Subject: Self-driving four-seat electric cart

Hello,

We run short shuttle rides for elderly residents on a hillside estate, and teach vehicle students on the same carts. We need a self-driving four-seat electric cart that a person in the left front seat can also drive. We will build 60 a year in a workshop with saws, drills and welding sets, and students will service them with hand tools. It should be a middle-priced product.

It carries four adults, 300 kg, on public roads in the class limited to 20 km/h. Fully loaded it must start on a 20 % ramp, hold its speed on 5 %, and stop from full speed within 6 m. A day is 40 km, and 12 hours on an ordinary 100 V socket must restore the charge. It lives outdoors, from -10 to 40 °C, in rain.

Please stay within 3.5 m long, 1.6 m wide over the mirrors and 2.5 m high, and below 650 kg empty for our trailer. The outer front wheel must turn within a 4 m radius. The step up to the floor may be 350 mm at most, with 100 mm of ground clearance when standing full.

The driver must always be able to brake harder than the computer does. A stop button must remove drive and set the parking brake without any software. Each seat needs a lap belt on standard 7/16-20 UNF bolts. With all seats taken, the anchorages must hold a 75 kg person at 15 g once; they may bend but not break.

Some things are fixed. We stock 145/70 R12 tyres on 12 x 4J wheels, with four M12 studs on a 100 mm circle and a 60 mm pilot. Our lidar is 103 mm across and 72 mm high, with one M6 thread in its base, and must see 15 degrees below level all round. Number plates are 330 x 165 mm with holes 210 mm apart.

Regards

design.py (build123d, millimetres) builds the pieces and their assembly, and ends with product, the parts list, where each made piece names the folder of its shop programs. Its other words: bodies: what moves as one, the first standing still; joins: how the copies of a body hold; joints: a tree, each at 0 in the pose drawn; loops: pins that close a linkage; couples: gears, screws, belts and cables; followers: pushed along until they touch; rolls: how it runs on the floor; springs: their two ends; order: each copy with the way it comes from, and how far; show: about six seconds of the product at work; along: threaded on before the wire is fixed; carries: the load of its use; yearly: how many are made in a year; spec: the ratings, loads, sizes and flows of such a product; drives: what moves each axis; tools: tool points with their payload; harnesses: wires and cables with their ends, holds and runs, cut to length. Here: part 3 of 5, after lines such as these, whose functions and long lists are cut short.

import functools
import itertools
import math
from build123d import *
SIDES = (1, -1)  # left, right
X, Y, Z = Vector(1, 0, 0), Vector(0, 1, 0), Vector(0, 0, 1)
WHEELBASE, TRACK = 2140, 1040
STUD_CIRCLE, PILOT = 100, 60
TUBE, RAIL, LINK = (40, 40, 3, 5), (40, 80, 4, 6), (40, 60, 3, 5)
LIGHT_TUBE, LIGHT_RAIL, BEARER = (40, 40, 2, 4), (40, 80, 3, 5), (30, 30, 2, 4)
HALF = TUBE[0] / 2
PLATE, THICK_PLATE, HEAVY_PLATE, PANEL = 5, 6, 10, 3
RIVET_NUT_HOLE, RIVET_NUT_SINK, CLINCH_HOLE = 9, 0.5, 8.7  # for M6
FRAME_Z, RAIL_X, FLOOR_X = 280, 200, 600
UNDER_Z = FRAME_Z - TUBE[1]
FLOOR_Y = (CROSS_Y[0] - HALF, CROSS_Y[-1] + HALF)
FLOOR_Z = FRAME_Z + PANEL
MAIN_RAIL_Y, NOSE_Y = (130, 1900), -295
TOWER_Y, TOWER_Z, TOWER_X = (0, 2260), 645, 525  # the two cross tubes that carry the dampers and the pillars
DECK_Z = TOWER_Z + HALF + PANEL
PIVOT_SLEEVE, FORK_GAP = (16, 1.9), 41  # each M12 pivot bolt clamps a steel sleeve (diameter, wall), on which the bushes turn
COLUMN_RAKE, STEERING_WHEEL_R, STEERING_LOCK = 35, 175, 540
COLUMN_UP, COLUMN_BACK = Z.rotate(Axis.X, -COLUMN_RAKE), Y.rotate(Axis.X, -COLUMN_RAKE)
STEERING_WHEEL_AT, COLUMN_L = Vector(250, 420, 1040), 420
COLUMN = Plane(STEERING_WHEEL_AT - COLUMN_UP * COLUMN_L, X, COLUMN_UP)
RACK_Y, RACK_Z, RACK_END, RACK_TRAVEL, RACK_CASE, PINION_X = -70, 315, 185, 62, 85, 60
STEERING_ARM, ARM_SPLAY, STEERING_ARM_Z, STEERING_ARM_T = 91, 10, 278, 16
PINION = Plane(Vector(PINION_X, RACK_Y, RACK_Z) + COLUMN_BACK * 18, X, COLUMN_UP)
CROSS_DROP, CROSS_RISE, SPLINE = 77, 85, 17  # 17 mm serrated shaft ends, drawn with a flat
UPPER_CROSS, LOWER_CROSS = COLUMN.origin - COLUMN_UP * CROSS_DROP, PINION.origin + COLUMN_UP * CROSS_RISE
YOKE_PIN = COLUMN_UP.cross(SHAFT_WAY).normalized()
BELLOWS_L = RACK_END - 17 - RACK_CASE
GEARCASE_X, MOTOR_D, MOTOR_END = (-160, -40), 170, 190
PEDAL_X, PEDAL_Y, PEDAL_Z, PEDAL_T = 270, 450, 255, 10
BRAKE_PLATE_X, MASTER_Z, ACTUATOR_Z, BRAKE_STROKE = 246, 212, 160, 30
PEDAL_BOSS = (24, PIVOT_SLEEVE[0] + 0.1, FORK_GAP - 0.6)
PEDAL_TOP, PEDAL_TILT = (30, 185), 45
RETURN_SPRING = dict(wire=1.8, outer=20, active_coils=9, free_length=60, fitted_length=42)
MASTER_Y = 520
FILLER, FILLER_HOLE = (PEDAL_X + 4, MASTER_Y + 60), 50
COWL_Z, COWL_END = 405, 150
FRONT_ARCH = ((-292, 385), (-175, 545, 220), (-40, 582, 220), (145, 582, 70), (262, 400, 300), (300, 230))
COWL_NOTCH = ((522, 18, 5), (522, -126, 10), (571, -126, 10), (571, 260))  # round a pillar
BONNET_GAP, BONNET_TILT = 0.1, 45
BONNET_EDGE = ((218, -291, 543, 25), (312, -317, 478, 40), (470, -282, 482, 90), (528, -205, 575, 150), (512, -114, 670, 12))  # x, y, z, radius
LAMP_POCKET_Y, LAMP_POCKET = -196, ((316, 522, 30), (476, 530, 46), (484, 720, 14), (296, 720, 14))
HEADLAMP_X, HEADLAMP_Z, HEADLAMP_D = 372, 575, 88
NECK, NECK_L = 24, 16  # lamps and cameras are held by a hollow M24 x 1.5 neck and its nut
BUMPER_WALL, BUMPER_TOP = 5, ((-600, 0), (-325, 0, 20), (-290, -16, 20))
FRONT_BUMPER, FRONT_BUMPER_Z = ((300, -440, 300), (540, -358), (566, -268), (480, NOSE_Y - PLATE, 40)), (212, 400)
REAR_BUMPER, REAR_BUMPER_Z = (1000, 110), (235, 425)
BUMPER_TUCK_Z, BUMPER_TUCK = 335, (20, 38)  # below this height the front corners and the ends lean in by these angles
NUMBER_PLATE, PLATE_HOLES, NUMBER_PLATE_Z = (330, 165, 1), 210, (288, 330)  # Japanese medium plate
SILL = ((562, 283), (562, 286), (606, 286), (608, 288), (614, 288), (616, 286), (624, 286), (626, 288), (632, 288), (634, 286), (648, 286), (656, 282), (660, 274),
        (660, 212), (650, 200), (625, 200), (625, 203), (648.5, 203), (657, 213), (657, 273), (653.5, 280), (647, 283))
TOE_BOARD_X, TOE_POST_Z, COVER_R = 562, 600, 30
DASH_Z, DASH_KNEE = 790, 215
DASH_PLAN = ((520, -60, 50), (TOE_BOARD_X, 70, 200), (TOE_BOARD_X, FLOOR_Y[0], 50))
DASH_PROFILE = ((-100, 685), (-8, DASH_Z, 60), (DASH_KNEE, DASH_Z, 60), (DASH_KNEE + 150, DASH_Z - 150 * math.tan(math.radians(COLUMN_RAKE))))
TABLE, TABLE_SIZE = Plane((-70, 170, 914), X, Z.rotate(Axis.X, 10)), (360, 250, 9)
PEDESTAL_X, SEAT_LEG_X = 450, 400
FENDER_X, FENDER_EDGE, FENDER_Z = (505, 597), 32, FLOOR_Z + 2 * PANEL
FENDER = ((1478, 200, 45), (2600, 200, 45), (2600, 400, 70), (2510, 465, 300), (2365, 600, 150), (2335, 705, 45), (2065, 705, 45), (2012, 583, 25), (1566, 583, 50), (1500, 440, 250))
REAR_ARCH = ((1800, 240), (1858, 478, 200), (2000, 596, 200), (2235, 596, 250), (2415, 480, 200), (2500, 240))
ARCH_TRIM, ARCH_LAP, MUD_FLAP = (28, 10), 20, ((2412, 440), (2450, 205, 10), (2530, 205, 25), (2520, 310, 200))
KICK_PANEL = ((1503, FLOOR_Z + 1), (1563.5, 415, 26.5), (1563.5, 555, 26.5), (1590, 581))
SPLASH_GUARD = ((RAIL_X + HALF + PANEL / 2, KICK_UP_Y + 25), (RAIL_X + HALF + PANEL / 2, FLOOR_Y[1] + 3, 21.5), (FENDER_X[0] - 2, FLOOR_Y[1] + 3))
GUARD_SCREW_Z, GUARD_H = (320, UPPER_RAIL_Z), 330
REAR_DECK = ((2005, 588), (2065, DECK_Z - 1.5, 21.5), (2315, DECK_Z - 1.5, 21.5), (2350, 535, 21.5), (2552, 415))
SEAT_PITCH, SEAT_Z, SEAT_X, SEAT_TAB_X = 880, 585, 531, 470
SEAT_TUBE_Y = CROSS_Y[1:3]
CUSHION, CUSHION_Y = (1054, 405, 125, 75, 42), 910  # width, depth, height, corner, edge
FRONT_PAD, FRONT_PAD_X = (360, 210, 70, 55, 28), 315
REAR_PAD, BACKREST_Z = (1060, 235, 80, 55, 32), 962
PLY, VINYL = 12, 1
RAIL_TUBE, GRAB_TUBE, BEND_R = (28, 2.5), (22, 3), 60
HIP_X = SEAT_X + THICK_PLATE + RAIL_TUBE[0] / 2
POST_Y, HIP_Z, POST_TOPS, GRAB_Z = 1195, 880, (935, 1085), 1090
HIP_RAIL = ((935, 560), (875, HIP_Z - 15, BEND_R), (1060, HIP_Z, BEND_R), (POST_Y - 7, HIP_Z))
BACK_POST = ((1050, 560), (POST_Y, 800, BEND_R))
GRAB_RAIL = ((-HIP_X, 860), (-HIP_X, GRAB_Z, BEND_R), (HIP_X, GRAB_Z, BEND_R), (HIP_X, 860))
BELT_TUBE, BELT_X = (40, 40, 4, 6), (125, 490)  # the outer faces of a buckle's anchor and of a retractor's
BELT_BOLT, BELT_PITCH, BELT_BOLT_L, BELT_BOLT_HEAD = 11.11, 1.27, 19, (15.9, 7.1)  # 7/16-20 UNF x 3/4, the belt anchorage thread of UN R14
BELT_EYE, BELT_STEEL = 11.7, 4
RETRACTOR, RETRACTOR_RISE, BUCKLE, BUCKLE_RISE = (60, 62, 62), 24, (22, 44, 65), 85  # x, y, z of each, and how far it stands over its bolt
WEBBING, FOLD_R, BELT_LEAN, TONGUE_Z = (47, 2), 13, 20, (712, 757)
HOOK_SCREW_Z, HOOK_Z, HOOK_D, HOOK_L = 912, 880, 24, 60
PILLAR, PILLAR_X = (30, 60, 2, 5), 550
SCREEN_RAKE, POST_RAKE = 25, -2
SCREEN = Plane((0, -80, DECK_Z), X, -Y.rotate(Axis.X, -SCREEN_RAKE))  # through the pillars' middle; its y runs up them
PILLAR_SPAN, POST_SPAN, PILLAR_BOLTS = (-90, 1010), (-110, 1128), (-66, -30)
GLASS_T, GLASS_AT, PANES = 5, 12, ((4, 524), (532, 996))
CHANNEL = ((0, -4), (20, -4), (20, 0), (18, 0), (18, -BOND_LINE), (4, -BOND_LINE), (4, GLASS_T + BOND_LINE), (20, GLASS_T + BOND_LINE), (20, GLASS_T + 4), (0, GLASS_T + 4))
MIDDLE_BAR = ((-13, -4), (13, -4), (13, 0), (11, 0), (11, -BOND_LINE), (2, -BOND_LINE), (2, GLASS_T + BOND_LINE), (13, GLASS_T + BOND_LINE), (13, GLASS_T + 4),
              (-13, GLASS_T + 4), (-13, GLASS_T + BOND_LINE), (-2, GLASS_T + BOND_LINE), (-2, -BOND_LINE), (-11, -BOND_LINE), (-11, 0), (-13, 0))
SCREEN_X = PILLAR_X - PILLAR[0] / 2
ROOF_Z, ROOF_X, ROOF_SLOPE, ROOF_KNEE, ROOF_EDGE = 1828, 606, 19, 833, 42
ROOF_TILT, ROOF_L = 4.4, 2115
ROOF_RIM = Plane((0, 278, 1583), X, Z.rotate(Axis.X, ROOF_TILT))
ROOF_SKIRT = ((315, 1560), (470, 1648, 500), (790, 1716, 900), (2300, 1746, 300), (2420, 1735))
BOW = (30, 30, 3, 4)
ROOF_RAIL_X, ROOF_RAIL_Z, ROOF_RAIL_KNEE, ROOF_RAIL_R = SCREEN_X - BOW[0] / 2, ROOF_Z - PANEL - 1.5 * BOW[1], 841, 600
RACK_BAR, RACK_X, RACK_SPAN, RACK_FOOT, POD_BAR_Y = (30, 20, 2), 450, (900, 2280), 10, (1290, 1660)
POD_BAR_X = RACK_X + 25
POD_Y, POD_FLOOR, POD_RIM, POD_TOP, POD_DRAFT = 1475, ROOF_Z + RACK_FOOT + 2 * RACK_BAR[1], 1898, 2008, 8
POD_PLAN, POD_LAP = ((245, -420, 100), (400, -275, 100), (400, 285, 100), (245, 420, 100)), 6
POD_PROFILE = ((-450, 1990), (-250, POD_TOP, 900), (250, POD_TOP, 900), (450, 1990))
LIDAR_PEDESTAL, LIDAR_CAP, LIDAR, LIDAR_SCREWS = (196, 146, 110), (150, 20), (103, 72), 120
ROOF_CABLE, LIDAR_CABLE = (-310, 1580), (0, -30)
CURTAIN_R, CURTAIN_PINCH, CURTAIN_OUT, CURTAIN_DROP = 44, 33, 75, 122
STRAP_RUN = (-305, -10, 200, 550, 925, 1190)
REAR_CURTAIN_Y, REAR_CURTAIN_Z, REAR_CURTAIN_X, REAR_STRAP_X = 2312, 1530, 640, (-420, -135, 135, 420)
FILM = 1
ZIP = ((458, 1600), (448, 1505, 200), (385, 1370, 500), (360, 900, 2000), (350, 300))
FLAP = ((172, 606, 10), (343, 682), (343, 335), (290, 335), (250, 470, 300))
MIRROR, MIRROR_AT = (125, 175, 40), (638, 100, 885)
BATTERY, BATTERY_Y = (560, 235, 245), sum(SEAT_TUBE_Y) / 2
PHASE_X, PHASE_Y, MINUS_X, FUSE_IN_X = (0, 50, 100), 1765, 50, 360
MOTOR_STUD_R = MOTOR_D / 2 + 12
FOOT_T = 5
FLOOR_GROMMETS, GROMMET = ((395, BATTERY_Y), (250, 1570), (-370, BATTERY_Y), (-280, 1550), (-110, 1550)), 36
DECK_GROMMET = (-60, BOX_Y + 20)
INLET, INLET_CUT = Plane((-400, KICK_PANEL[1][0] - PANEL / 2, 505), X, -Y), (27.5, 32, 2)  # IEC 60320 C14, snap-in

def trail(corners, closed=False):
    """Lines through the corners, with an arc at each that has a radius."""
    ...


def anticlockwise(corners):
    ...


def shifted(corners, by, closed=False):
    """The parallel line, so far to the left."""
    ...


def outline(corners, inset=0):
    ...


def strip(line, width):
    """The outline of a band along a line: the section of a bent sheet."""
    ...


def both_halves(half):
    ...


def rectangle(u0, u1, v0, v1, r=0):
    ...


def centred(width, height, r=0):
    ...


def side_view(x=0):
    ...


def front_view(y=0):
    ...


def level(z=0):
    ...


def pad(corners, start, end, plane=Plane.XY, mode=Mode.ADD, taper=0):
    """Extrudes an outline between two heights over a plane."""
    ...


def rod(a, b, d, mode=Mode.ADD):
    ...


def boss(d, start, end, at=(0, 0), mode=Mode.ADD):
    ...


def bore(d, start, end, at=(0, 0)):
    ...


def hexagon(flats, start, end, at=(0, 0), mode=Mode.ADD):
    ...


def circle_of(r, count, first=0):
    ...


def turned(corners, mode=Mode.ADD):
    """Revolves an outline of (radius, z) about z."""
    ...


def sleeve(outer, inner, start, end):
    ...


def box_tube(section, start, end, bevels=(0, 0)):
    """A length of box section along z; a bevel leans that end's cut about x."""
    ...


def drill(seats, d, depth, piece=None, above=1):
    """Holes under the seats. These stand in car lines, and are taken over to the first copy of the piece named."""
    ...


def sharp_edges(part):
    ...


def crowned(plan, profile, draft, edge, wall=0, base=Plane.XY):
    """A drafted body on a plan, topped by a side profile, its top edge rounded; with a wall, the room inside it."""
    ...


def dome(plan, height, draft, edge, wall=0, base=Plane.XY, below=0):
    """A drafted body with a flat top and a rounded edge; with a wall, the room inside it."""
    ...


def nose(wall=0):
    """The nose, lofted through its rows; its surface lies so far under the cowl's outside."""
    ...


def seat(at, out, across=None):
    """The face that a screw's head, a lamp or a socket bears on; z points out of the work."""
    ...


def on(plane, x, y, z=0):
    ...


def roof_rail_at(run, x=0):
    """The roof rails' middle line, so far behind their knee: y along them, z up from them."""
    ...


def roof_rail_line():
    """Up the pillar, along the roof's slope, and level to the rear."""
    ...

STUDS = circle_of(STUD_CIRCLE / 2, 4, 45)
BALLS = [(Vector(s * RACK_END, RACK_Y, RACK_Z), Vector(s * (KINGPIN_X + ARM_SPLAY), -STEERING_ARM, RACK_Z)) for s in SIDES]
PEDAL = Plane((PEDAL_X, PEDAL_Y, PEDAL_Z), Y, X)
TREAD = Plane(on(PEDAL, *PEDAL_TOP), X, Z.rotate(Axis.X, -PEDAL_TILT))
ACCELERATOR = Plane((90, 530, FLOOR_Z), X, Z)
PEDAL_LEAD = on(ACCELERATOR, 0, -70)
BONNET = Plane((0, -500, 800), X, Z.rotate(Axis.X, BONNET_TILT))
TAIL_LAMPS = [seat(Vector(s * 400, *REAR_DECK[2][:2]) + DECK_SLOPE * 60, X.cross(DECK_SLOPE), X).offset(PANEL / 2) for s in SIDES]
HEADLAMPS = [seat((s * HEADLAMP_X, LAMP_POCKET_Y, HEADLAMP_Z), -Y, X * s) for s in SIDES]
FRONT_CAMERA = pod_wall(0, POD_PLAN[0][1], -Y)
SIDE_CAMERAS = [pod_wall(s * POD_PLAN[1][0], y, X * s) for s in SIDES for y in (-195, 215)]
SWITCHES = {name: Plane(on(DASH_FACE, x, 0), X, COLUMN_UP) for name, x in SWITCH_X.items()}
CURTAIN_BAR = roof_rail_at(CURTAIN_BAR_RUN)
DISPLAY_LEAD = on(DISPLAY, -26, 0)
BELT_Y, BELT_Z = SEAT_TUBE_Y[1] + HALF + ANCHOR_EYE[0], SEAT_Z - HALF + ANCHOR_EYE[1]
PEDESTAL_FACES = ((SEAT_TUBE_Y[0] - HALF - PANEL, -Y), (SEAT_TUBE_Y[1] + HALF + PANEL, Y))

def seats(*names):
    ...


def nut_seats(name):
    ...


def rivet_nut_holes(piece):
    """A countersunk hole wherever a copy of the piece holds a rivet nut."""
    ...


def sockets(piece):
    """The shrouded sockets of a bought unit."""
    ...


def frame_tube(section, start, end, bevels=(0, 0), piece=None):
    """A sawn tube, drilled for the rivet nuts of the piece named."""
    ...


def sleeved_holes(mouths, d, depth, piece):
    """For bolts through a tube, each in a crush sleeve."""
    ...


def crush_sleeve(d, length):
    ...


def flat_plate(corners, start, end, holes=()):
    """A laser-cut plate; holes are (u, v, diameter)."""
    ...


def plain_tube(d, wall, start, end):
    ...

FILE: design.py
def make_half_shaft():
    """With its brake drum, pilot and studs."""
    with BuildPart() as shaft:
        turned([(0, -279.5), (14, -279.5), (14, -10), (80, -10), (80, -70), (88, -70), (88, 0, 6), (PILOT / 2, 0), (PILOT / 2, 8), (26, 8), (26, 0), (0, 0)])
        for at in STUDS:
            boss(12, 0, 28, at)
    return shaft.part


def make_motor_stator():
    face = GEARCASE_X[1]
    with BuildPart() as stator:
        turned([(10.05, face - 4), (40, face - 4), (40, face), (108, face), (108, face + 8), (MOTOR_D / 2, face + 8), (MOTOR_D / 2, MOTOR_END, 8), (10.05, MOTOR_END),
                (10.05, MOTOR_END - 18), (50.5, MOTOR_END - 18), (50.5, face + 18), (10.05, face + 18)])
        pad(rectangle(-14, 14, 70, MOTOR_STUD_R, 4), -20, 120)  # terminal block
        for x in PHASE_X:
            rod((0, MOTOR_STUD_R, x), (0, MOTOR_STUD_R + 14, x), 8)
        drill(seats("motor"), 9, 9, "Motor stator")
    return stator.part


def make_motor_rotor():
    face = GEARCASE_X[1]
    with BuildPart() as rotor:
        hexagon(16, face - 30, face - 5)
        boss(20, face - 5, MOTOR_END + 35)
        boss(100, face + 18.3, MOTOR_END - 18.3)
    return rotor.part


def make_parking_brake():
    with BuildPart() as brake:
        turned([(10.2, MOTOR_END), (70, MOTOR_END), (70, MOTOR_END + 38, 4), (35, MOTOR_END + 38), (35, MOTOR_END + 52, 4), (0, MOTOR_END + 52), (0, MOTOR_END + 37), (10.2, MOTOR_END + 37)])
        sockets("Parking brake")
    return brake.part


# ---------------------------------------------------------------- steering

def serration(start, end, play=0, mode=Mode.ADD, toward=0):
    """A steering shaft's end, with the flat that the lock bolt bears on."""
    with BuildSketch() as section:
        Circle(SPLINE / 2 + play)
        with Locations((SPLINE / 2 + 3.5 + play, 0)):
            Rectangle(10, SPLINE, mode=Mode.SUBTRACT)
    extrude(level(start).rotated((0, 0, toward)) * section.sketch, amount=end - start, mode=mode)


def fork(plane):
    """The two ears of a universal joint round the plane's origin: its pin lies along x, its hub toward z."""
    ears = Plane(plane.origin, plane.y_dir, plane.x_dir)
    for start in (-22, 16):
        pad(((-9, -9, 8.5), (9, -9, 8.5), (9, 30), (-9, 30)), start, start + 6, ears)
    pad(centred(44, 18), 24, 30, plane)
    rod(on(plane, -22, 0), on(plane, 22, 0), 10.06, Mode.SUBTRACT)


def make_joint_yoke():
    with BuildPart() as yoke:
        fork(Plane.XY)
        boss(34, 28, 48)
        serration(29, 48, 0.03, Mode.SUBTRACT)
        rod((0, 0, 39), (20, 0, 39), 8, Mode.SUBTRACT)
    return yoke.part


def make_joint_cross():
    with BuildPart() as cross:
        Box(16, 16, 14)
        for way in (X, Y):
            rod(way * -22, way * 22, 10)
            rod(way * -15.9, way * 15.9, 13)
    return cross.part


def make_intermediate_shaft():
    length = (UPPER_CROSS - LOWER_CROSS).length
    with BuildPart() as shaft:
        fork(Plane.XY)
        fork(Plane((0, 0, length), X, -Z))
        boss(17, 28, length - 28)
    return shaft.part


def make_rack_housing():
    pinion = PINION.origin - Vector(0, RACK_Y, RACK_Z)
    with BuildPart() as housing:
        rod(X * -RACK_CASE, X * RACK_CASE, 42)
        rod(pinion - COLUMN_UP * 14, pinion + COLUMN_UP * 32, 38)
        for s in SIDES:
            pad(rectangle(s * 55 - 14, s * 55 + 14, -14, 16, 4), FRAME_Z - RACK_Z, 0)
        rod(X * -RACK_CASE, X * RACK_CASE, 22.1, Mode.SUBTRACT)
        rod(pinion - COLUMN_UP * 9, pinion + COLUMN_UP * 14, 13.3, Mode.SUBTRACT)
        rod(pinion + COLUMN_UP * 14, pinion + COLUMN_UP * 24, 26.1, Mode.SUBTRACT)
        rod(pinion + COLUMN_UP * 24, pinion + COLUMN_UP * 32, SPLINE + 0.1, Mode.SUBTRACT)
        drill(seats("rack"), 8, 57, "Rack housing")
    return housing.part


def make_rack_bar():
    with BuildPart() as bar:
        rod(X * -RACK_END, X * RACK_END, 22)
        for s in SIDES:
            rod(X * s * (RACK_END - 17), X * s * (RACK_END + 6), 34)
            with Locations(X * s * RACK_END):
                Sphere(11.05, mode=Mode.SUBTRACT)
    return bar.part


def make_steering_pinion():
    with BuildPart() as pinion:
        turned([(0, -8.8), (6.6, -8.8), (6.6, 14.1), (13, 14.1), (13, 23.9), (SPLINE / 2, 23.9), (SPLINE / 2, 34), (0, 34)])
        serration(34, CROSS_RISE - 30)
    return pinion.part


def make_rack_bellows():
    folds = [(27 if k % 2 else 17, BELLOWS_L * k / 12) for k in range(13)]
    with BuildPart() as bellows:
        turned([*folds, *((r - 3, z) for r, z in folds[::-1])])
    return bellows.part


def make_tie_rod():
    length = (BALLS[0][1] - BALLS[0][0]).length
    with BuildPart() as tie:
        Sphere(11, rotation=(0, 90, 0))
        rod((0, 0, 0), X * length, 12)
        rod(X * (length - 70), X * length, 13)
        pad(circle_of(11, 6), length - 78, length - 70, side_view())  # toe lock nut
        boss(30, -7, 16, (length, 0))
        with Locations(X * length):
            Sphere(11.05, mode=Mode.SUBTRACT)
    return tie.part


def make_ball_stud():
    arm = STEERING_ARM_Z + STEERING_ARM_T - RACK_Z
    with BuildPart() as stud:
        Sphere(11)
        turned([(0, 0), (5.5, 0), (5.5, arm + 6), (9, arm + 3), (9, arm), (6, arm), (6, arm - STEERING_ARM_T - 17), (0, arm - STEERING_ARM_T - 17)])
    return stud.part


def make_steering_unit():
    """Worm housing with motor and driver, and the column's tube."""
    with BuildPart() as unit:
        pad(centred(128, 128, 10), 0, 10)
        turned([(0, -5), (20, -5), (20, 0), (55, 0), (55, 55, 10), (22, 55), (22, COLUMN_L - 85), (0, COLUMN_L - 85)])
        rod((20, 46, 34), (180, 46, 34), 62)
        pad(rectangle(-125, -40, -38, 38, 6), 10, 48)
        bore(20.1, -5, COLUMN_L)
        bore(90, 14, 44)
        drill(seats("column"), 9, 11, "Steering unit")
        sockets("Steering unit")
    return unit.part


def make_column_shaft():
    flat = COLUMN.to_local_coords(COLUMN.origin + YOKE_PIN)
    with BuildPart() as shaft:
        serration(30 - CROSS_DROP, -8, toward=math.degrees(math.atan2(flat.Y, flat.X)))
        boss(20, -8, COLUMN_L - 80)
        boss(86, 14.2, 43.8)  # worm wheel
        serration(COLUMN_L - 80, COLUMN_L - 36)
        boss(12, COLUMN_L - 36, COLUMN_L - 18)
    return shaft.part


def make_steering_wheel():
    rim = STEERING_WHEEL_R - 15
    with BuildPart() as wheel:
        turned(rectangle(rim - 14, rim + 15, -16, 16, 11))
        turned([(0, -80), (26, -80), (50, -30), (50, -10), (0, -10)])
        for angle in (-12, -90, -168):
            pad(((24, -50), (rim, -4), (rim, 4), (rim - 20, 4), (24, -24)), -16, 16, Plane.XZ.rotated((0, 0, angle)))
        bore(44, -35, 0)
        serration(-80, -35, 0.03, Mode.SUBTRACT)
    return wheel.part


def make_horn_pad():
    with BuildPart() as cap:
        turned([(0, -14), (21.5, -14), (22.1, -13), (22.1, -10), (50, -10), (50, 4, 10), (0, 4)])
    return cap.part


# ---------------------------------------------------------------- pedals and service brake

def make_brake_pedal():
    tread = [PEDAL.to_local_coords(on(TREAD, 0, v)) for v in (22, -22)]
    tip = ACTUATOR_Z - PEDAL_Z
    corners = ((-11, tip - 11, 10), (12, tip - 11, 10), (12, -26, 10), (20, -14, 10), (20, 16, 15), (10, 50, 40), (6, 120, 40), *((p.X, p.Y) for p in tread),
               (-20, 130, 60), (-16, 50), (-20, 12, 15), (-20, -20, 20))
    return flat_plate(corners, -PEDAL_T / 2, PEDAL_T / 2, [(0, 0, PEDAL_BOSS[0] + 0.2), (0, tip, 8)])


def make_pedal_boss():
    return plain_tube(PEDAL_BOSS[0], (PEDAL_BOSS[0] - PEDAL_BOSS[1]) / 2, 0, PEDAL_BOSS[2])


def make_filler_plug():
    """Closes the hole in the floor through which the brake fluid is topped up."""
    r = FILLER_HOLE / 2
    with BuildPart() as plug:
        turned([(0, PANEL), (r - 3, PANEL), (r - 3, -3), (r, -3), (r + 1.2, 0), (r, 0), (r, PANEL), (r + 4, PANEL), (r + 4, 2 * PANEL), (0, 2 * PANEL)])
    return plug.part


def make_pedal_pin():
    with BuildPart() as pin:
        boss(8.05, 0, 28)  # over the grooves' crests
    return pin.part


def make_pedal_plate():
    return flat_plate(centred(110, 64, 10), 0, PLATE)


def make_pedal_rubber():
    return flat_plate(centred(110, 64, 10), 0, PANEL)


def make_master_cylinder():
    front, wall = MASTER_Y - PEDAL_Y, BRAKE_PLATE_X - PEDAL_X
    with BuildPart() as cylinder:
        rod(Y * front, Y * (front + 120), 36)
        pad(rectangle(front, front + 120, -12, 50, 6), wall, wall + 8, side_view())
        pad(rectangle(front + 32, front + 88, 12, 56, 8), -16, 24, side_view())  # reservoir
        boss(30, 56, 64, (FILLER[0] - PEDAL_X, FILLER[1] - PEDAL_Y))
        rod(Y * front, Y * (front + 70), 14.1, Mode.SUBTRACT)
        drill(seats("master cylinder"), 6.6, 9, "Master cylinder")
        sockets("Master cylinder")
    return cylinder.part


def make_master_piston():
    collar = MASTER_Y - PEDAL_Y - RETURN_SPRING["fitted_length"]
    with BuildPart() as piston:
        with Locations(Y * 18):
            Sphere(6, rotation=(90, 0, 0))
        rod(Y * 18, Y * collar, 10)
        rod(Y * (collar - 3), Y * collar, 22)
        rod(Y * collar, Y * (MASTER_Y - PEDAL_Y + 50), 14)
    return piston.part


def make_return_spring():
    return plain_tube(RETURN_SPRING["outer"], RETURN_SPRING["wire"], 0, RETURN_SPRING["fitted_length"])


def make_brake_actuator():
    wall = BRAKE_PLATE_X - PEDAL_X
    with BuildPart() as actuator:
        rod(Y * 95, Y * 270, 40)
        rod((48, 150, 0), (48, 270, 0), 50)
        pad(rectangle(-22, 76, -27, 27, 20), -305, -265, front_view())
        pad(rectangle(205, 305, -15, 57, 6), wall, wall + 8, side_view())
        rod(Y * 95, Y * 200, 18.1, Mode.SUBTRACT)
        drill(seats("actuator"), 6.6, 9, "Brake actuator")
        sockets("Brake actuator")
    return actuator.part


def make_actuator_rod():
    """Its fork is slotted, so that the driver can press the pedal further than the actuator pulls it."""
    with BuildPart() as pull:
        rod(Y * 52, Y * 160, 18)
        pad(rectangle(-13, 58, -12, 14, 5), -13, 13, side_view())
        pad(rectangle(-20, 50, -20, 20), -6, 6, side_view(), Mode.SUBTRACT)
        pad(rectangle(-4, 38, -5, 10, 1), -14, 14, side_view(), Mode.SUBTRACT)
    return pull.part


def make_accelerator_base():
    with BuildPart() as base:
        pad(rectangle(-55, 55, -110, 20, 8), 0, FOOT_T)
        for s in SIDES:
            pad(rectangle(-16, 16, 0, 38, 2), s * 34 - 3.8, s * 34 + 3.8, side_view())
        rod((-36, 0, 22), (36, 0, 22), 10)
        drill(seats("accelerator"), 6.6, 6, "Accelerator base")
    return base.part


def make_accelerator_treadle():
    tread = Plane((0, 0, 22), X, Z.rotate(Axis.X, -PEDAL_TILT))
    with BuildPart() as treadle:
        rod((-30, 0, 22), (30, 0, 22), 26)
        pad(rectangle(-29, 29, -200, 0, 10), 0, 10, tread)
        for v in range(-180, -30, 20):
            pad(rectangle(-24, 24, v, v + 8), 10, 12, tread)
        rod((-31, 0, 22), (31, 0, 22), 10.1, Mode.SUBTRACT)
    return treadle.part


# ---------------------------------------------------------------- body

def cowl_body(wall=0):
    with BuildPart() as body:
        add(nose(wall))
        split(bisect_by=level(DECK_Z - wall), keep=Keep.BOTTOM)
    return body.part


def cowl_trims():
    """What is routed off the cowl: the wheel arches from the sides; the dash opening and the lamp windows from above."""
    windows = [[(s * x, y, r) for x, y, r in ((276, -304, 15), (432, -290, 60), (498, -252, 15), (498, -178, 15), (276, -178, 15))] for s in SIDES]
    return {"side": [*FRONT_ARCH, (FRONT_ARCH[0][0], 230)], "top": [both_halves(COWL_NOTCH), *windows]}


def make_cowl():
    with BuildPart() as cowl:
        add(cowl_body())
        pad(rectangle(-700, 700, -500, COWL_END), COWL_Z, 800, mode=Mode.INTERSECT)
        add(cowl_body(PANEL), mode=Mode.SUBTRACT)
        for opening in cowl_trims()["top"]:
            pad(opening, 450, 800, mode=Mode.SUBTRACT)
        pad(cowl_trims()["side"], -700, 700, side_view(), Mode.SUBTRACT)
        drill(seats("cowl"), 7.5, PANEL + 1)
    return cowl.part


def bonnet_body(wall=0):
    """The nose with the bonnet's thickness on it, scooped out for the two headlamps."""
    with BuildPart() as body:
        add(nose(wall - PANEL - BONNET_GAP))
        for s in SIDES:
            mouth = [(s * x, z, r) for x, z, r in LAMP_POCKET]
            flare = 130 * math.tan(math.radians(6))
            plan = shifted(anticlockwise([(-x, z, r) for x, z, r in mouth]), -flare, True)
            add(dome(plan, 130, 6, 5, -wall, Plane((0, LAMP_POCKET_Y - 130, 0), -X, Y)), mode=Mode.SUBTRACT)
        skin = body.faces().filter_by(GeomType.BSPLINE).sort_by(SortBy.AREA)[-1]
        fillet(skin.inner_wires().edges(), 11 - wall)
    return body.part


def bonnet_trim():
    """The bonnet's edge, seen along the way that it leaves its tool."""
    return both_halves([(x, BONNET.to_local_coords(Vector(x, y, z)).Y, r) for x, y, z, r in BONNET_EDGE])


def make_bonnet():
    with BuildPart() as bonnet:
        add(bonnet_body())
        pad(bonnet_trim(), -425, 0, BONNET, Mode.INTERSECT)
        add(bonnet_body(PANEL), mode=Mode.SUBTRACT)
        drill(HEADLAMPS, NECK + 0.5, PANEL + 1)
    return bonnet.part


def front_bumper_body(wall=0):
    """Its top falls toward the front, and is sunk between the lamps; its corners tuck under."""
    low, high = FRONT_BUMPER_Z
    with BuildPart() as body:
        extrude(level(low + wall) * outline(both_halves(FRONT_BUMPER), wall), amount=high - low + 20)
        pad([*shifted(both_halves(BUMPER_TOP), -wall), (600, 80), (-600, 80)], -100, 300, Plane((0, NOSE_Y, high), X, -Y.rotate(Axis.X, 8)), Mode.SUBTRACT)
        for s, (a, b, lean) in itertools.product(SIDES, zip(FRONT_BUMPER, FRONT_BUMPER[1:], BUMPER_TUCK)):
            out = Vector(s * (b[1] - a[1]), a[0] - b[0]).normalized() - Z * math.tan(math.radians(lean))
            split(bisect_by=seat((s * a[0], a[1], BUMPER_TUCK_Z), out).offset(-wall), keep=Keep.BOTTOM)
        fillet(sharp_edges(body.part), 14 - wall)
    return body.part


def make_front_bumper():
    with BuildPart() as bumper:
        add(front_bumper_body())
        add(front_bumper_body(BUMPER_WALL), mode=Mode.SUBTRACT)
        rivet_nut_holes("Front bumper")
    return bumper.part


def rear_bumper_body(wall=0):
    with BuildPart() as body:
        extrude(level(REAR_BUMPER_Z[0] + wall) * outline(centred(*REAR_BUMPER, 40), wall), amount=REAR_BUMPER_Z[1] - REAR_BUMPER_Z[0] - 2 * wall)
        fillet(body.edges().filter_by(Plane.XY), 14 - wall)
    return body.part


def make_rear_bumper():
    with BuildPart() as bumper:
        add(rear_bumper_body())
        add(rear_bumper_body(BUMPER_WALL), mode=Mode.SUBTRACT)
        rivet_nut_holes("Rear bumper")
    return bumper.part


def make_number_plate():
    with BuildPart() as plate:
        pad(centred(*NUMBER_PLATE[:2], 10), 0, NUMBER_PLATE[2])
        drill(seats("number plates")[:2], 7, 2, "Number plate")
    return plate.part


PEDAL_SLOT = rectangle(BRAKE_PLATE_X - 2, BRAKE_PLATE_X + FORK_GAP + 2, PEDAL_Y - 32, PEDAL_Y + 28, 5)

def make_floor():
    with BuildPart() as floor:
        pad(rectangle(-FLOOR_X, FLOOR_X, *FLOOR_Y, 3), 0, PANEL)
        pad(PEDAL_SLOT, 0, PANEL, mode=Mode.SUBTRACT)
        for at in FLOOR_GROMMETS:
            bore(GROMMET, 0, PANEL, at)
        drill(seats("sills", "battery", "power plate"), 8.5, 15, "Floor")
        drill(seats("seat feet"), 12.5, 15, "Floor")
        drill(seats("accelerator"), 6.6, 15, "Floor")
        bore(FILLER_HOLE, 0, PANEL, FILLER)
        bore(GROMMET, 0, PANEL, (PEDAL_LEAD.X, PEDAL_LEAD.Y))
    return floor.part


def make_floor_mat():
    x, y, _ = ACCELERATOR.origin
    with BuildPart() as mat:
        pad(rectangle(-SILL[0][0] + 1, SILL[0][0] - 1, FLOOR_Y[0] + 1, 1484, 5), 0, PANEL)
        pad(rectangle(-PEDESTAL_X - 1, PEDESTAL_X + 1, PEDESTAL_FACES[0][0] - 1, PEDESTAL_FACES[1][0] + 1, COVER_R), 0, PANEL, mode=Mode.SUBTRACT)
        pad(PEDAL_SLOT, 0, PANEL, mode=Mode.SUBTRACT)
        bore(FILLER_HOLE + 10, 0, PANEL, FILLER)
        pad(rectangle(x - 57, x + 57, y - 112, y + 22, 5), 0, PANEL, mode=Mode.SUBTRACT)
    return mat.part


def make_sill():
    half = (FLOOR_Y[1] - FLOOR_Y[0]) / 2
    with BuildPart() as sill:
        pad(SILL, -half, half)
        drill(seats("sills")[:5], 7.5, PANEL + 1, "Sill")
    return sill.part


def make_sill_cap():
    return flat_plate([(x - FLOOR_X, z) for x, z in ((FLOOR_X + 1, SILL[1][1]), *SILL[10:16], (FLOOR_X + 1, UNDER_Z))], -PANEL / 2, PANEL / 2)


def make_toe_board():
    """The wall before the pedals; its cheeks close the wheel houses."""
    x, y = TOE_BOARD_X - PANEL / 2, FLOOR_Y[0] - PANEL / 2
    with BuildPart() as board:
        pad(strip(both_halves(((x, 70), (x, y, COVER_R + PANEL / 2))), PANEL), UNDER_Z + 5, DECK_Z)
        pad([*shifted(FRONT_ARCH, -4), (FRONT_ARCH[0][0], 200)], -700, 700, side_view(), Mode.SUBTRACT)
        for s in SIDES:
            pad(rectangle(s * RAIL_X - 26, s * RAIL_X + 26, 200, FRAME_Z + 6, 4), -10, 10, front_view(y), Mode.SUBTRACT)
        drill(seats("toe board", "toe posts"), 7.5, PANEL + 1)
    return board.part


def dash_body(wall=0):
    return crowned(both_halves(DASH_PLAN), DASH_PROFILE, 5, 20, wall, level(DECK_Z))


def make_dash():
    with BuildPart() as dash:
        add(dash_body())
        split(bisect_by=level(DECK_Z + 0.5))
        add(dash_body(PANEL), mode=Mode.SUBTRACT)
        drill([COLUMN.offset(115)], 48, 35)
        drill(SWITCHES.values(), 22.3, PANEL + 1)
        drill(seats("dash", "table legs", "display"), 7.5, 11)
        drill([seat(DISPLAY_LEAD, Z)], 18, PANEL + 1)
    return dash.part


def make_pedestal_cover():
    x, y = PEDESTAL_X - PANEL / 2, PEDESTAL_FACES[0][0] + PANEL / 2 - BATTERY_Y
    with BuildPart() as cover:
        pad(strip(both_halves(((x, -0.5), (x, y, COVER_R - 5))), PANEL), 1, SEAT_Z - TUBE[1] - FLOOR_Z - 1)
        drill(seats("pedestal")[:4], 7.5, PANEL + 1, "Pedestal cover")
        drill(seats("flare"), 6.6, 8, "Pedestal cover")
    return cover.part


def make_kick_panel():
    with BuildPart() as panel:
        pad(strip(KICK_PANEL, PANEL), -FENDER_X[0] + 1, FENDER_X[0] - 1, side_view())
        drill(seats("kick panel"), 7.5, PANEL + 1)
        pad(centred(*INLET_CUT), -PANEL, 0, INLET, Mode.SUBTRACT)
    return panel.part


def make_splash_guard():  # keeps the rear tyre's spray from the power plate
    with BuildPart() as guard:
        pad(strip(SPLASH_GUARD, PANEL), -GUARD_H / 2, GUARD_H / 2)
        drill(seats("splash guards")[:2], 6.6, PANEL + 1, "Splash guard")
    return guard.part


def make_post_plug():  # its barbed ribs as they lie in the tube
    d, wall = RAIL_TUBE
    with BuildPart() as plug:
        turned([(0, 4), (d / 2, 4, 3), (d / 2, 0), (d / 2 - wall + 0.1, 0), (d / 2 - wall + 0.1, -11), (d / 2 - wall - 1, -12), (d / 2 - wall - 2, -12), (d / 2 - wall - 2, 1), (0, 1)])
    return plug.part


def make_rear_deck():
    """Its front edge is notched round the buckles and the retractors."""
    edge, crest = (Vector(0, *corner[:2]) for corner in REAR_DECK[:2])
    slope = Plane(edge, X, X.cross(crest - edge))
    with BuildPart() as deck:
        pad(strip(REAR_DECK, PANEL), -FENDER_X[0] + 1, FENDER_X[0] - 1, side_view())
        for s in SIDES:
            pad(centred(46, 140, 8), -PANEL, PANEL, slope.shift_origin(edge + X * (s * BELT_X[0])), Mode.SUBTRACT)
            pad(rectangle(s * (BELT_X[1] - RETRACTOR[0] - 4), s * FENDER_X[1], edge.Y - 20, crest.Y + 20, 6), SEAT_Z - HALF, DECK_Z + 1, mode=Mode.SUBTRACT)
        drill(seats("deck", "Computer", "Router"), 7.5, 12)
        drill(TAIL_LAMPS, NECK + 0.5, PANEL + 1)
        bore(GROMMET, DECK_Z - PANEL, DECK_Z, DECK_GROMMET)
    return deck.part


def fender_body(wall=0):
    return dome(FENDER, FENDER_X[1] - FENDER_X[0], 4, FENDER_EDGE, wall, side_view(FENDER_X[0]), 20)


def fender_trims():
    """What is routed off a fender: the arch from the side; notches for the seat frame and the roof post from above."""
    reach = PILLAR_X + 18
    return {"side": [*shifted(REAR_ARCH, -ARCH_LAP), (WHEELBASE, 150)],
            "top": [rectangle(450, reach, SEAT_PITCH + SEAT_TUBE_Y[0] - 30, SEAT_PITCH + SEAT_TUBE_Y[1] + 30, 7), rectangle(450, reach, TOWER_Y[1] - 35, TOWER_Y[1] + 33, 7)]}


@functools.cache
def make_left_fender():
    with BuildPart() as fender:
        add(fender_body())
        pad(rectangle(FENDER_X[0], 700, 1400, 2700), FENDER_Z, 800, mode=Mode.INTERSECT)
        add(fender_body(PANEL), mode=Mode.SUBTRACT)
        pad(fender_trims()["side"], 500, 700, side_view(), Mode.SUBTRACT)
        for notch in fender_trims()["top"]:
            pad(notch, 540, 800, mode=Mode.SUBTRACT)
        drill(seats("fenders")[:3], 7.5, PANEL + 1)
        drill(seats("arch trims")[:3], 6.6, 15)
    return fender.part


def make_right_fender():
    with BuildPart() as fender:
        mirror(make_left_fender(), Plane.YZ)
    return fender.part


def make_arch_trim():
    width, thick = ARCH_TRIM
    with BuildPart() as trim:
        pad(strip(shifted(REAR_ARCH, -width / 2), width), -thick / 2, thick / 2)
        split(bisect_by=Plane((0, FENDER_Z + 1, 0), z_dir=Y))
        pad(MUD_FLAP, -thick / 2, thick / 2)
        drill(seats("arch trims")[:3], 7, thick + 1, "Arch trim")
    return trim.part


def make_table():
    with BuildPart() as table:
        pad(centred(*TABLE_SIZE[:2], 12), 0, TABLE_SIZE[2])
        drill(seats("table"), 6.6, 10, "Table")
    return table.part


def make_table_leg():
    t = THICK_PLATE
    knee, tip = (on(TABLE, 0, v, -t / 2) - Z * DASH_Z for v in (-36, 90))
    with BuildPart() as leg:
        pad(strip(((50, t / 2), (knee.Y, t / 2, 2 * t), (knee.Y, knee.Z, 2 * t), (tip.Y, tip.Z)), t), -12.5, 12.5, side_view())
        drill(seats("table legs")[:2], 6.6, t + 1, "Table leg")
        drill(seats("table")[:2], 6, 18, "Table leg")
    return leg.part


# ---------------------------------------------------------------- seats

def upholstery(size, under=0, below=0):
    """The shape of a cushion or backrest, so far under its outside."""
    width, depth, height, corner, edge = size
    with BuildPart() as body:
        extrude(level(-below) * outline(centred(width, depth, corner), under), amount=height + below - under)
        fillet(body.edges().group_by(Axis.Z)[-1], edge - under)
    return body.part


def seat_board(size, screws, piece):
    with BuildPart() as board:
        extrude(outline(centred(size[0], size[1], size[3]), VINYL), amount=PLY)
        drill(screws, 3.4, 24, piece)
    return board.part


def seat_foam(size):
    with BuildPart() as foam:
        add(upholstery(size, VINYL))
        split(bisect_by=level(PLY))
    return foam.part


def seat_cover(size):
    with BuildPart() as cover:
        add(upholstery(size))
        add(upholstery(size, VINYL, 1), mode=Mode.SUBTRACT)
    return cover.part


def make_cushion_board():
    return seat_board(CUSHION, seats("cushions")[:4], "Cushion board")


def make_cushion_foam():
    return seat_foam(CUSHION)


def make_cushion_cover():
    return seat_cover(CUSHION)


def make_front_backrest_board():
    return seat_board(FRONT_PAD, seats("front pads")[:2], "Front backrest board")


def make_front_backrest_foam():
    return seat_foam(FRONT_PAD)


def make_front_backrest_cover():
    return seat_cover(FRONT_PAD)


def make_rear_backrest_board():
    return seat_board(REAR_PAD, seats("rear pad"), "Rear backrest board")


def make_rear_backrest_foam():
    return seat_foam(REAR_PAD)


def make_rear_backrest_cover():
    return seat_cover(REAR_PAD)


def make_seat_tab():
    with BuildPart() as tab:
        pad(strip(((-36, -PANEL / 2), (-PANEL / 2, -PANEL / 2, 4.5), (-PANEL / 2, -32)), PANEL), -22, 22, side_view())
        drill(seats("seat tabs")[:1], 6.6, PANEL + 1, "Seat tab")
        drill(seats("cushions")[:2], 5.2, PANEL + 1, "Seat tab")
    return tab.part


def bent_tube(line, section):
    """Sweeps a round (diameter, wall) or box section along a line."""
    path = trail(line)
    start = Plane(path @ 0, Z, path % 0)
    if len(section) == 2:
        face = Face(Wire.make_circle(section[0] / 2), [Wire.make_circle(section[0] / 2 - section[1])])
    else:
        corners = centred(section[0], section[1], section[3])
        face = Face(outline(corners).outer_wire(), [outline(corners, section[2]).outer_wire()])
    sweep(start * face, path)


def make_hip_rail():
    with BuildPart() as rail:
        bent_tube(HIP_RAIL, RAIL_TUBE)
        rod((POST_Y, HIP_Z - 30, 0), (POST_Y, HIP_Z + 30, 0), RAIL_TUBE[0], Mode.SUBTRACT)  # coped to the back post
    return rail.part


def back_post(top, screws, piece):
    with BuildPart() as post:
        bent_tube((*BACK_POST, (POST_Y, top)), RAIL_TUBE)
        drill(screws, 6.6, 40, piece)
    return post.part


def make_front_back_post():
    return back_post(POST_TOPS[0], seats("grab rail")[:1], "Front back post")


def make_rear_back_post():
    return back_post(POST_TOPS[1], seats("rear hooks", "rear bar")[::2], "Rear back post")


def make_grab_rail():
    with BuildPart() as rail:
        bent_tube(GRAB_RAIL, GRAB_TUBE)
        drill(seats("grab rail", "front bar"), 6.6, 40, "Grab rail")
    return rail.part


def make_backrest_bar():
    with BuildPart() as bar:
        pad(centred(2 * HIP_X + 26, 45, 8), 0, HEAVY_PLATE)
        drill(seats("front bar"), 7, HEAVY_PLATE + 1, "Backrest bar")
        drill(seats("front pads"), 5.5, HEAVY_PLATE + 1, "Backrest bar")
    return bar.part


def belt_eye(length, plane):
    """The steel strap by which a retractor or a buckle is bolted to its anchor."""
    pad(rectangle(-15, 15, -16, length, 14), 0, BELT_STEEL, plane)
    rod(plane.origin, on(plane, 0, 0, BELT_STEEL), BELT_EYE, Mode.SUBTRACT)


def make_seat_belt():
    """A left lap belt, from the bolt of its retractor. Out of use, its webbing hangs over the hook on the back post; it is lifted off to be worn."""
    width, thick = WEBBING
    lean, top = math.tan(math.radians(BELT_LEAN)), RETRACTOR_RISE + RETRACTOR[2]
    fold_z = HOOK_Z + HOOK_D / 2 - FOLD_R
    frame = Plane((0, 0, 0), Y.rotate(Axis.X, -BELT_LEAN), X)
    fold = Vector(HIP_X - BELT_X[1], (fold_z - BELT_Z) * lean, fold_z - BELT_Z)
    rising, hanging = (fold + X * (s * (FOLD_R + thick / 2)) for s in (-1, 1))
    tip, neck = (hanging + Vector(0, lean, -1) * (fold_z - z) for z in TONGUE_Z)
    with BuildPart() as belt:
        belt_eye(top, frame)
        pad(rectangle(-RETRACTOR[1] / 2, RETRACTOR[1] / 2, RETRACTOR_RISE, top, 12), BELT_STEEL - RETRACTOR[0], BELT_STEEL, frame)
        for start, finish, section in ((rising, on(frame, 0, top - 12, -6), (thick, width)), (hanging, neck, (thick, width)), (neck, tip, (12, width + 4))):
            extrude(Plane(start) * outline(centred(*section)), amount=(finish - start).length, dir=finish - start)
        revolve(Plane(hanging) * outline(centred(thick, width)), Axis(fold, -Y), 180)
    return belt.part


def make_right_seat_belt():
    with BuildPart() as belt:
        mirror(make_seat_belt(), Plane.YZ)
    return belt.part


def make_belt_buckles():  # each on a stalk and an anchor of its own
    thick, width, height = BUCKLE
    with BuildPart() as buckle:
        belt_eye(BUCKLE_RISE + height / 2, side_view())
        pad(rectangle((BELT_STEEL - thick) / 2, (BELT_STEEL + thick) / 2, -width / 2, width / 2, 6), BUCKLE_RISE, BUCKLE_RISE + height)
        pad(rectangle(0, BELT_STEEL, -13, 13), BUCKLE_RISE + height - 20, BUCKLE_RISE + height, mode=Mode.SUBTRACT)
    return buckle.part


def make_belt_bolt():
    with BuildPart() as bolt:
        turned([(0, -BELT_BOLT_L), (BELT_BOLT / 2 - 0.6, -BELT_BOLT_L), (BELT_BOLT / 2, 0.6 - BELT_BOLT_L), (BELT_BOLT / 2, 0), (0, 0)])
        hexagon(BELT_BOLT_HEAD[0], 0, BELT_BOLT_HEAD[1])
    return bolt.part


def make_belt_hook():
    """Keeps the webbing and tongue of a belt that is not worn off the floor; it takes none of the belt's pull."""
    peg, half = Z * (HOOK_Z - HOOK_SCREW_Z), HOOK_D / 2 - 1
    with BuildPart() as hook:
        rod(peg, peg + Y * HOOK_L, HOOK_D)
        pad(rectangle(0, PANEL, peg.Z, 14), -half, half, side_view())
        pad(rectangle(HOOK_L - PANEL, HOOK_L, peg.Z, peg.Z + HOOK_D), -half, half, side_view())
        rod(peg + Y * PANEL, peg + Y * HOOK_L, HOOK_D - 2 * PANEL, Mode.SUBTRACT)
        rod(-Y, Y * PANEL, 6.6, Mode.SUBTRACT)
    return hook.part


# ---------------------------------------------------------------- pillars, glass, roof and curtains

def pillar(piece, side):
    with BuildPart() as tube:
        box_tube(PILLAR, *PILLAR_SPAN, (SCREEN_RAKE, 0))
        sleeved_holes([p for p in seats("pillars", "roof frame") if p.origin.X * side > 0 and p.origin.Y < 1000], 8, PILLAR[0], piece)
        drill([p for p in seats("mirrors", "quarter curtains", "wiper") if p.origin.X * side > 0], 3.8, 8, piece)
    return tube.part


def make_pillar():
    return pillar("Pillar", -1)


def make_wiper_pillar():
    return pillar("Wiper pillar", 1)


def make_roof_post():
    with BuildPart() as post:
        box_tube(PILLAR, *POST_SPAN)
        sleeved_holes(seats("posts")[:2] + seats("roof frame")[2:3], 8, PILLAR[0], "Roof post")
    return post.part


def make_pillar_sleeve():
    return crush_sleeve(8, PILLAR[0] - PILLAR[2])


def make_rail_sleeve():
    return crush_sleeve(8, BOW[0] - BOW[2])


def make_roof_rail():
    with BuildPart() as rail:
        bent_tube(roof_rail_line(), BOW)
        sleeved_holes(nut_seats("roof frame")[:3], 8, BOW[0], "Roof rail")
    return rail.part


def make_front_bow():
    return frame_tube(BEARER, -SCREEN_X, SCREEN_X, piece="Front bow")


def make_roof_bow():
    return frame_tube(BEARER, -SCREEN_X, SCREEN_X, piece="Roof bow")


def make_curtain_bar():
    return frame_tube(BEARER, BOW[0] - SCREEN_X, SCREEN_X - BOW[0])


@functools.cache
def roof_body(wall=0):
    """The canopy, with a raised panel along its middle."""
    def profile(lift):
        return (200, ROOF_Z + lift - (ROOF_KNEE - 200) * math.tan(math.radians(ROOF_SLOPE))), (ROOF_KNEE, ROOF_Z + lift, 1200), (2500, ROOF_Z + lift)
    with BuildPart() as body:
        add(crowned(rectangle(-ROOF_X, ROOF_X, 0, ROOF_L, 75), profile(0), 4, ROOF_EDGE, wall, ROOF_RIM))
        add(crowned(rectangle(-280, 280, 60, ROOF_L - 60, 90), profile(8), 4, 55, wall, ROOF_RIM.offset(5)))
        fillet([e for e in body.edges() if abs(e.center().X) < 300 and e.center().Z > 1640 and e.is_interior], 40 + wall)
    return body.part


def roof_trim():
    return [*ROOF_SKIRT, (ROOF_SKIRT[-1][0], 1500), (ROOF_SKIRT[0][0], 1500)]


def make_roof():
    with BuildPart() as roof:
        add(roof_body())
        split(bisect_by=ROOF_RIM)
        add(roof_body(PANEL), mode=Mode.SUBTRACT)
        pad(roof_trim(), 540, 700, side_view(), Mode.SUBTRACT)
        pad(roof_trim(), -700, -540, side_view(), Mode.SUBTRACT)
        drill(seats("roof"), 7.5, 35)
        drill(seats("rack rails"), 16, 35)  # the roof slides under the rack's feet as it warms and cools
        bore(GROMMET, ROOF_Z - 5, ROOF_Z + 1, ROOF_CABLE)
    return roof.part


def pane(span):
    with BuildPart() as glass:
        pad(rectangle(-SCREEN_X + 6, SCREEN_X - 6, *span, 3), 0, GLASS_T)
    return glass.part


def make_lower_pane():
    return pane(PANES[0])


def make_upper_pane():
    return pane(PANES[1])


def profile_length(section, length):
    with BuildPart() as profile:
        pad(section, -length / 2, length / 2)
    return profile.part


def make_side_channel():
    return profile_length(CHANNEL, PANES[1][1] - PANES[0][0] + 12)


def make_edge_channel():
    return profile_length(CHANNEL, 2 * (SCREEN_X - CHANNEL[1][0]))


def make_middle_bar():
    return profile_length(MIDDLE_BAR, 2 * (SCREEN_X - CHANNEL[1][0]))


def quarter_edge(back):
    """Two points on a line up the pillar, so far behind its middle."""
    return [(p.Y, p.Z) for p in (on(SCREEN, 0, 70, -back), on(SCREEN, 0, 1000, -back))]


def make_quarter_pane():
    with BuildPart() as film:
        pad([*quarter_edge(16), *shifted(ZIP, 7), (300, 300), (250, 470, 300), (150, 640, 30), (-20, 675, 10)], -FILM / 2, FILM / 2)
        drill(seats("quarter curtains")[:3], 5.2, 3, "Quarter pane")
    return film.part


def make_quarter_binding():
    """The black tape down the pillar, over the top, and down the zip."""
    with BuildPart() as tape:
        pad(strip(quarter_edge(29), 26), -FILM / 2, FILM / 2)
        pad(strip(ZIP, 14), -FILM / 2, FILM / 2)
        pad(strip(shifted((quarter_edge(20)[1], ZIP[0]), -14), 22), -FILM / 2, FILM / 2)
        drill(seats("quarter curtains")[:3], 5.2, 3, "Quarter binding")
    return tape.part


def make_quarter_flap():
    with BuildPart() as flap:
        pad(FLAP, -FILM / 2, FILM / 2)
    return flap.part


def make_curtain_cord():
    with BuildPart() as cord:
        pad(centred(26, 26, 4), 0, 6)
        for tip in ((0, -120, 34), (16, -95, 50), (-16, -70, 24)):
            rod((0, 0, 4), tip, 6)
    return cord.part


def roll_radius(at, straps):
    """A rolled curtain swells between its straps."""
    free = min(abs(at - strap) for strap in straps)
    return CURTAIN_PINCH + (CURTAIN_R - CURTAIN_PINCH) * min(max(free - 15, 0) / 55, 1) ** 0.6


def roll_stations(start, end, straps):
    return sorted({start, end, *(strap + step for strap in straps for step in (-70, -35, -15, 15, 35, 70))})


@functools.cache
def make_left_curtain():
    start, end = -400, 1490
    with BuildPart() as curtain:
        sections = []
        for run in roll_stations(start, end, STRAP_RUN):
            rail = roof_rail_at(run, ROOF_RAIL_X)
            centre = on(rail, CURTAIN_OUT + {start: 18, end: 42}.get(run, 0), 0, -CURTAIN_DROP + (14 if run == start else 0))
            sections.append(Plane(centre, X, rail.y_dir) * Face(Wire.make_circle(roll_radius(run, STRAP_RUN))))
        loft(sections, ruled=True)
    return curtain.part


def make_right_curtain():
    with BuildPart() as curtain:
        mirror(make_left_curtain(), Plane.YZ)
    return curtain.part


def make_rear_curtain():
    stations = roll_stations(-REAR_CURTAIN_X, REAR_CURTAIN_X, REAR_STRAP_X)
    with BuildPart() as curtain:
        turned([(0, stations[0]), *((roll_radius(x, REAR_STRAP_X), x) for x in stations), (0, stations[-1])])
    return curtain.part


def webbing_loop(out, drop):
    """A strap round a roof tube at the origin and the curtain that hangs under it."""
    half, centre = BOW[0] / 2, Vector(out, -drop)
    way = centre.normalized()
    low = [centre + (way + Z.cross(way) * s) * CURTAIN_PINCH for s in SIDES]
    flank = [centre + Z.cross(way) * (s * CURTAIN_PINCH) - way * 8 for s in SIDES]
    corners = [(-half, -half, BOW[3]), (-half, half, BOW[3]), (half, half, BOW[3]), (flank[0].X, flank[0].Y, 20),
               *((p.X, p.Y, CURTAIN_PINCH - 0.5) for p in low), (flank[1].X, flank[1].Y, 20)]
    with BuildPart() as loop:
        extrude(outline(corners, -1.5), amount=12.5, both=True)
        extrude(outline(corners), amount=12.5, both=True, mode=Mode.SUBTRACT)
    return loop.part


def make_curtain_strap():
    return webbing_loop(CURTAIN_OUT, CURTAIN_DROP)


def make_rear_strap():
    return webbing_loop(REAR_CURTAIN_Y - CURTAIN_BAR.origin.Y, CURTAIN_BAR.origin.Z - REAR_CURTAIN_Z)


# ---------------------------------------------------------------- sensor pod

def make_rack_foot():
    with BuildPart() as foot:
        pad(centred(36, 70, 10), 0, RACK_FOOT)
        bore(8.5, 0, RACK_FOOT)
    return foot.part


def make_roof_rack_rail():
    with BuildPart() as rail:
        pad(centred(*RACK_BAR), *RACK_SPAN)
        drill(seats("rack rails")[:2], 6.6, 21, "Roof rack rail")
        drill(seats("pod bars")[:2], 6, 41, "Roof rack rail")
    return rail.part


def make_pod_bar():
    with BuildPart() as bar:
        pad(centred(*RACK_BAR), -POD_BAR_X, POD_BAR_X)
        drill(seats("pod bars")[::2], 6.6, 21, "Pod bar")
        drill(seats("pod")[::2] + seats("sensor hub"), 6, 30, "Pod bar")
    return bar.part


def pod_tray_body(wall=0):
    plan = shifted(anticlockwise([(x, -y, r) for x, y, r in both_halves(POD_PLAN)]), 8, True)
    return dome(plan, POD_RIM + POD_LAP - POD_FLOOR, 10, 16, wall, Plane((0, 0, POD_RIM + POD_LAP), X, -Z), 15)


def make_pod_tray():
    with BuildPart() as tray:
        add(pod_tray_body())
        split(bisect_by=level(POD_RIM + POD_LAP), keep=Keep.BOTTOM)
        add(pod_tray_body(PANEL), mode=Mode.SUBTRACT)
        drill(seats("pod", "sensor hub"), 6.6, 10, "Pod tray")
        bore(GROMMET, POD_FLOOR - 1, POD_FLOOR + 4, (ROOF_CABLE[0], ROOF_CABLE[1] - POD_Y))
    return tray.part


def pod_cover_body(wall=0):
    return crowned(both_halves(POD_PLAN), POD_PROFILE, POD_DRAFT, 52, wall, level(POD_RIM))


def make_pod_cover():
    with BuildPart() as cover:
        add(pod_cover_body())
        split(bisect_by=level(POD_RIM))
        add(pod_cover_body(PANEL), mode=Mode.SUBTRACT)
        drill([FRONT_CAMERA, *SIDE_CAMERAS], NECK + 0.5, PANEL + 1, "Pod cover")
        drill(seats("lidar cap"), 6.6, 130, "Pod cover")
        bore(92, POD_TOP - 5, POD_TOP + 1)
    return cover.part


def make_pod_bridge():
    top = POD_TOP - POD_FLOOR - 2.5 * PANEL
    with BuildPart() as bridge:
        pad(strip(both_halves(((170, PANEL / 2), (125, PANEL / 2, 5.5), (90, top, 5.5))), PANEL), -205, 205, front_view())
        drill(seats("pod"), 6.6, PANEL + 1, "Pod bridge")
        drill(seats("lidar cap"), CLINCH_HOLE, 130, "Pod bridge")
        bore(92, top - 5, top + 5)
    return bridge.part


def make_lidar_pedestal():
    foot, head, height = LIDAR_PEDESTAL
    with BuildPart() as pedestal:
        turned([(foot / 2 - 4, 0), (foot / 2, 0), (foot / 2 - 10, 18, 40), (head / 2, height), (46, height), (46, height - 4), (head / 2 - 3, height - 4), (foot / 2 - 13, 17, 43)])
        for at in circle_of(LIDAR_SCREWS / 2, 3, 90):
            boss(14, 0, height, at)
            bore(7, 0, height, at)
    return pedestal.part


def make_lidar_cap():
    d, height = LIDAR_CAP
    with BuildPart() as cap:
        turned([(0, 0), (d / 2, 0), (d / 2, height - 4), (d / 2 - 4, height), (0, height)])
        drill(seats("lidar cap"), 6.6, height, "Lidar cap")
        drill(seats("lidar cap"), 11, 0, "Lidar cap", above=8)
        drill(seats("lidar"), 6.6, height, "Lidar cap")
        drill(seats("lidar"), 13, 0, "Lidar cap", above=12)
        bore(22, 0, height, LIDAR_CABLE)
    return cap.part


def make_lidar():
    d, height = LIDAR
    with BuildPart() as lidar:
        turned([(0, 0), (d / 2, 0), (d / 2, 18), (d / 2 - 4, 18), (d / 2 - 4, 56), (d / 2, 56), (d / 2, height, 6), (0, height)])
        bore(6, 0, 10)
    return lidar.part


def make_lidar_window():
    with BuildPart() as window:
        sleeve(LIDAR[0] - 1, LIDAR[0] - 8, 18, 56)
    return window.part


def neck():
    boss(NECK, -NECK_L, 0)


def make_neck_nut():
    with BuildPart() as nut:
        hexagon(30, -6, 0)
        bore(NECK, -6, 0)
    return nut.part


def make_front_camera():
    with BuildPart() as camera:
        pad(both_halves(((58, -24, 14), (74, 24, 14))), 0, 8)
        for s in SIDES:
            boss(26, 8, 12, (s * 38, 0))
            bore(18, 10, 12, (s * 38, 0))
        neck()
    return camera.part


def make_side_camera():
    with BuildPart() as camera:
        turned([(0, 0), (19, 0), (19, 22, 5), (11, 22), (11, 30), (8, 30), (8, 28), (0, 28)])
        neck()
    return camera.part


# ---------------------------------------------------------------- lamps, mirrors and wiper

def make_headlamp():
    """Reflector bowl, with the position lamp beside it."""
    r = HEADLAMP_D / 2
    with BuildPart() as lamp:
        pad(((30, -34), (94, -26, 18), (94, 14, 14), (30, 30)), 0, 14)
        boss(HEADLAMP_D, 0, 26)
        turned([(0, 6), (14, 6), (r - 4, 26), (0, 26)], Mode.SUBTRACT)
        boss(16, 6, 20)
        neck()
    return lamp.part


def make_headlamp_lens():
    r = HEADLAMP_D / 2
    with BuildPart() as lens:
        turned([(0, 26), (r - 1, 26), (r - 1, 30), (r / 2, 38, 60), (0, 38)])
    return lens.part


def make_tail_lamp():
    with BuildPart() as lamp:
        add(dome(centred(150, 64, 16), 24, 5, 8))
        neck()
    return lamp.part


@functools.cache
def make_left_mirror():
    x, y, z = MIRROR_AT
    foot = Plane(on(SCREEN, PILLAR_X + 15, 36), SCREEN.y_dir, X)
    with BuildPart() as glass:
        pad(centred(62, 24, 8), 0, 4, foot)
        with BuildLine() as arm:
            FilletPolyline(foot.origin + X * 2, foot.origin + X * 42, (x, y, 645), (x, y, z), radius=18)
        sweep(foot.offset(2) * Face(Wire.make_circle(6)), arm.wire())
        add(dome(centred(*MIRROR[:2], 30), MIRROR[2], 8, 20, base=Plane((x, y + 20, z), X, -Y)))
        pad(centred(30, 30, 5), -10, 10, Plane((x, y, 695), X, -Y))
        drill(seats("mirrors")[:2], 5.2, 5)
    return glass.part


def make_right_mirror():
    with BuildPart() as glass:
        mirror(make_left_mirror(), Plane.YZ)
    return glass.part


def make_indicator():
    with BuildPart() as lamp:
        turned([(0, 0), (33, 0), (33, 30, 18), (0, 30)])
    return lamp.part


def make_inside_mirror():
    with BuildPart() as glass:
        pad(rectangle(-14, 44, -12, 12, 5), -FOOT_T, 0)
        pad(strip(((0, -2), (0, -36, 15), (-120, -75)), 12), 24, 36, side_view())
        add(dome(centred(280, 70, 24), 24, 6, 10, base=Plane((30, -112, -78), X, -Y.rotate(Axis.X, -ROOF_SLOPE))))
        bore(6.6, -FOOT_T, 0)
    return glass.part


def make_wiper_motor():
    with BuildPart() as motor:
        pad(centred(22, 92, 8), 0, FOOT_T)
        add(dome(centred(40, 58, 14), 30, 3, 6))
        bore(10.1, 8, 30)
        drill(seats("wiper"), 5.2, FOOT_T, "Wiper motor")
    return motor.part


def make_wiper_arm():
    glass = GLASS_AT + GLASS_T + 0.5 - PILLAR[1] / 2
    with BuildPart() as arm:
        boss(10, 8.2, 31)
        boss(20, 30.3, 40)
        pad(strip(((0, 36), (60, 36, 40), (290, 12)), 6), -4, 4, front_view())
        pad(((215, glass), (470, glass), (470, 2), (300, 14), (270, 14), (215, 2)), -3, 3, front_view())
    return arm.part


def make_flare():
    """The red road flare in its clip."""
    with BuildPart() as flare:
        pad(rectangle(-45, 45, -14, 34, 5), 0, PANEL)
        rod((-80, 0, 19), (70, 0, 19), 34)
        rod((-80, 0, 20), (-50, 0, 20), 38)
        drill(seats("flare"), 6.6, 4, "Flare")
    return flare.part
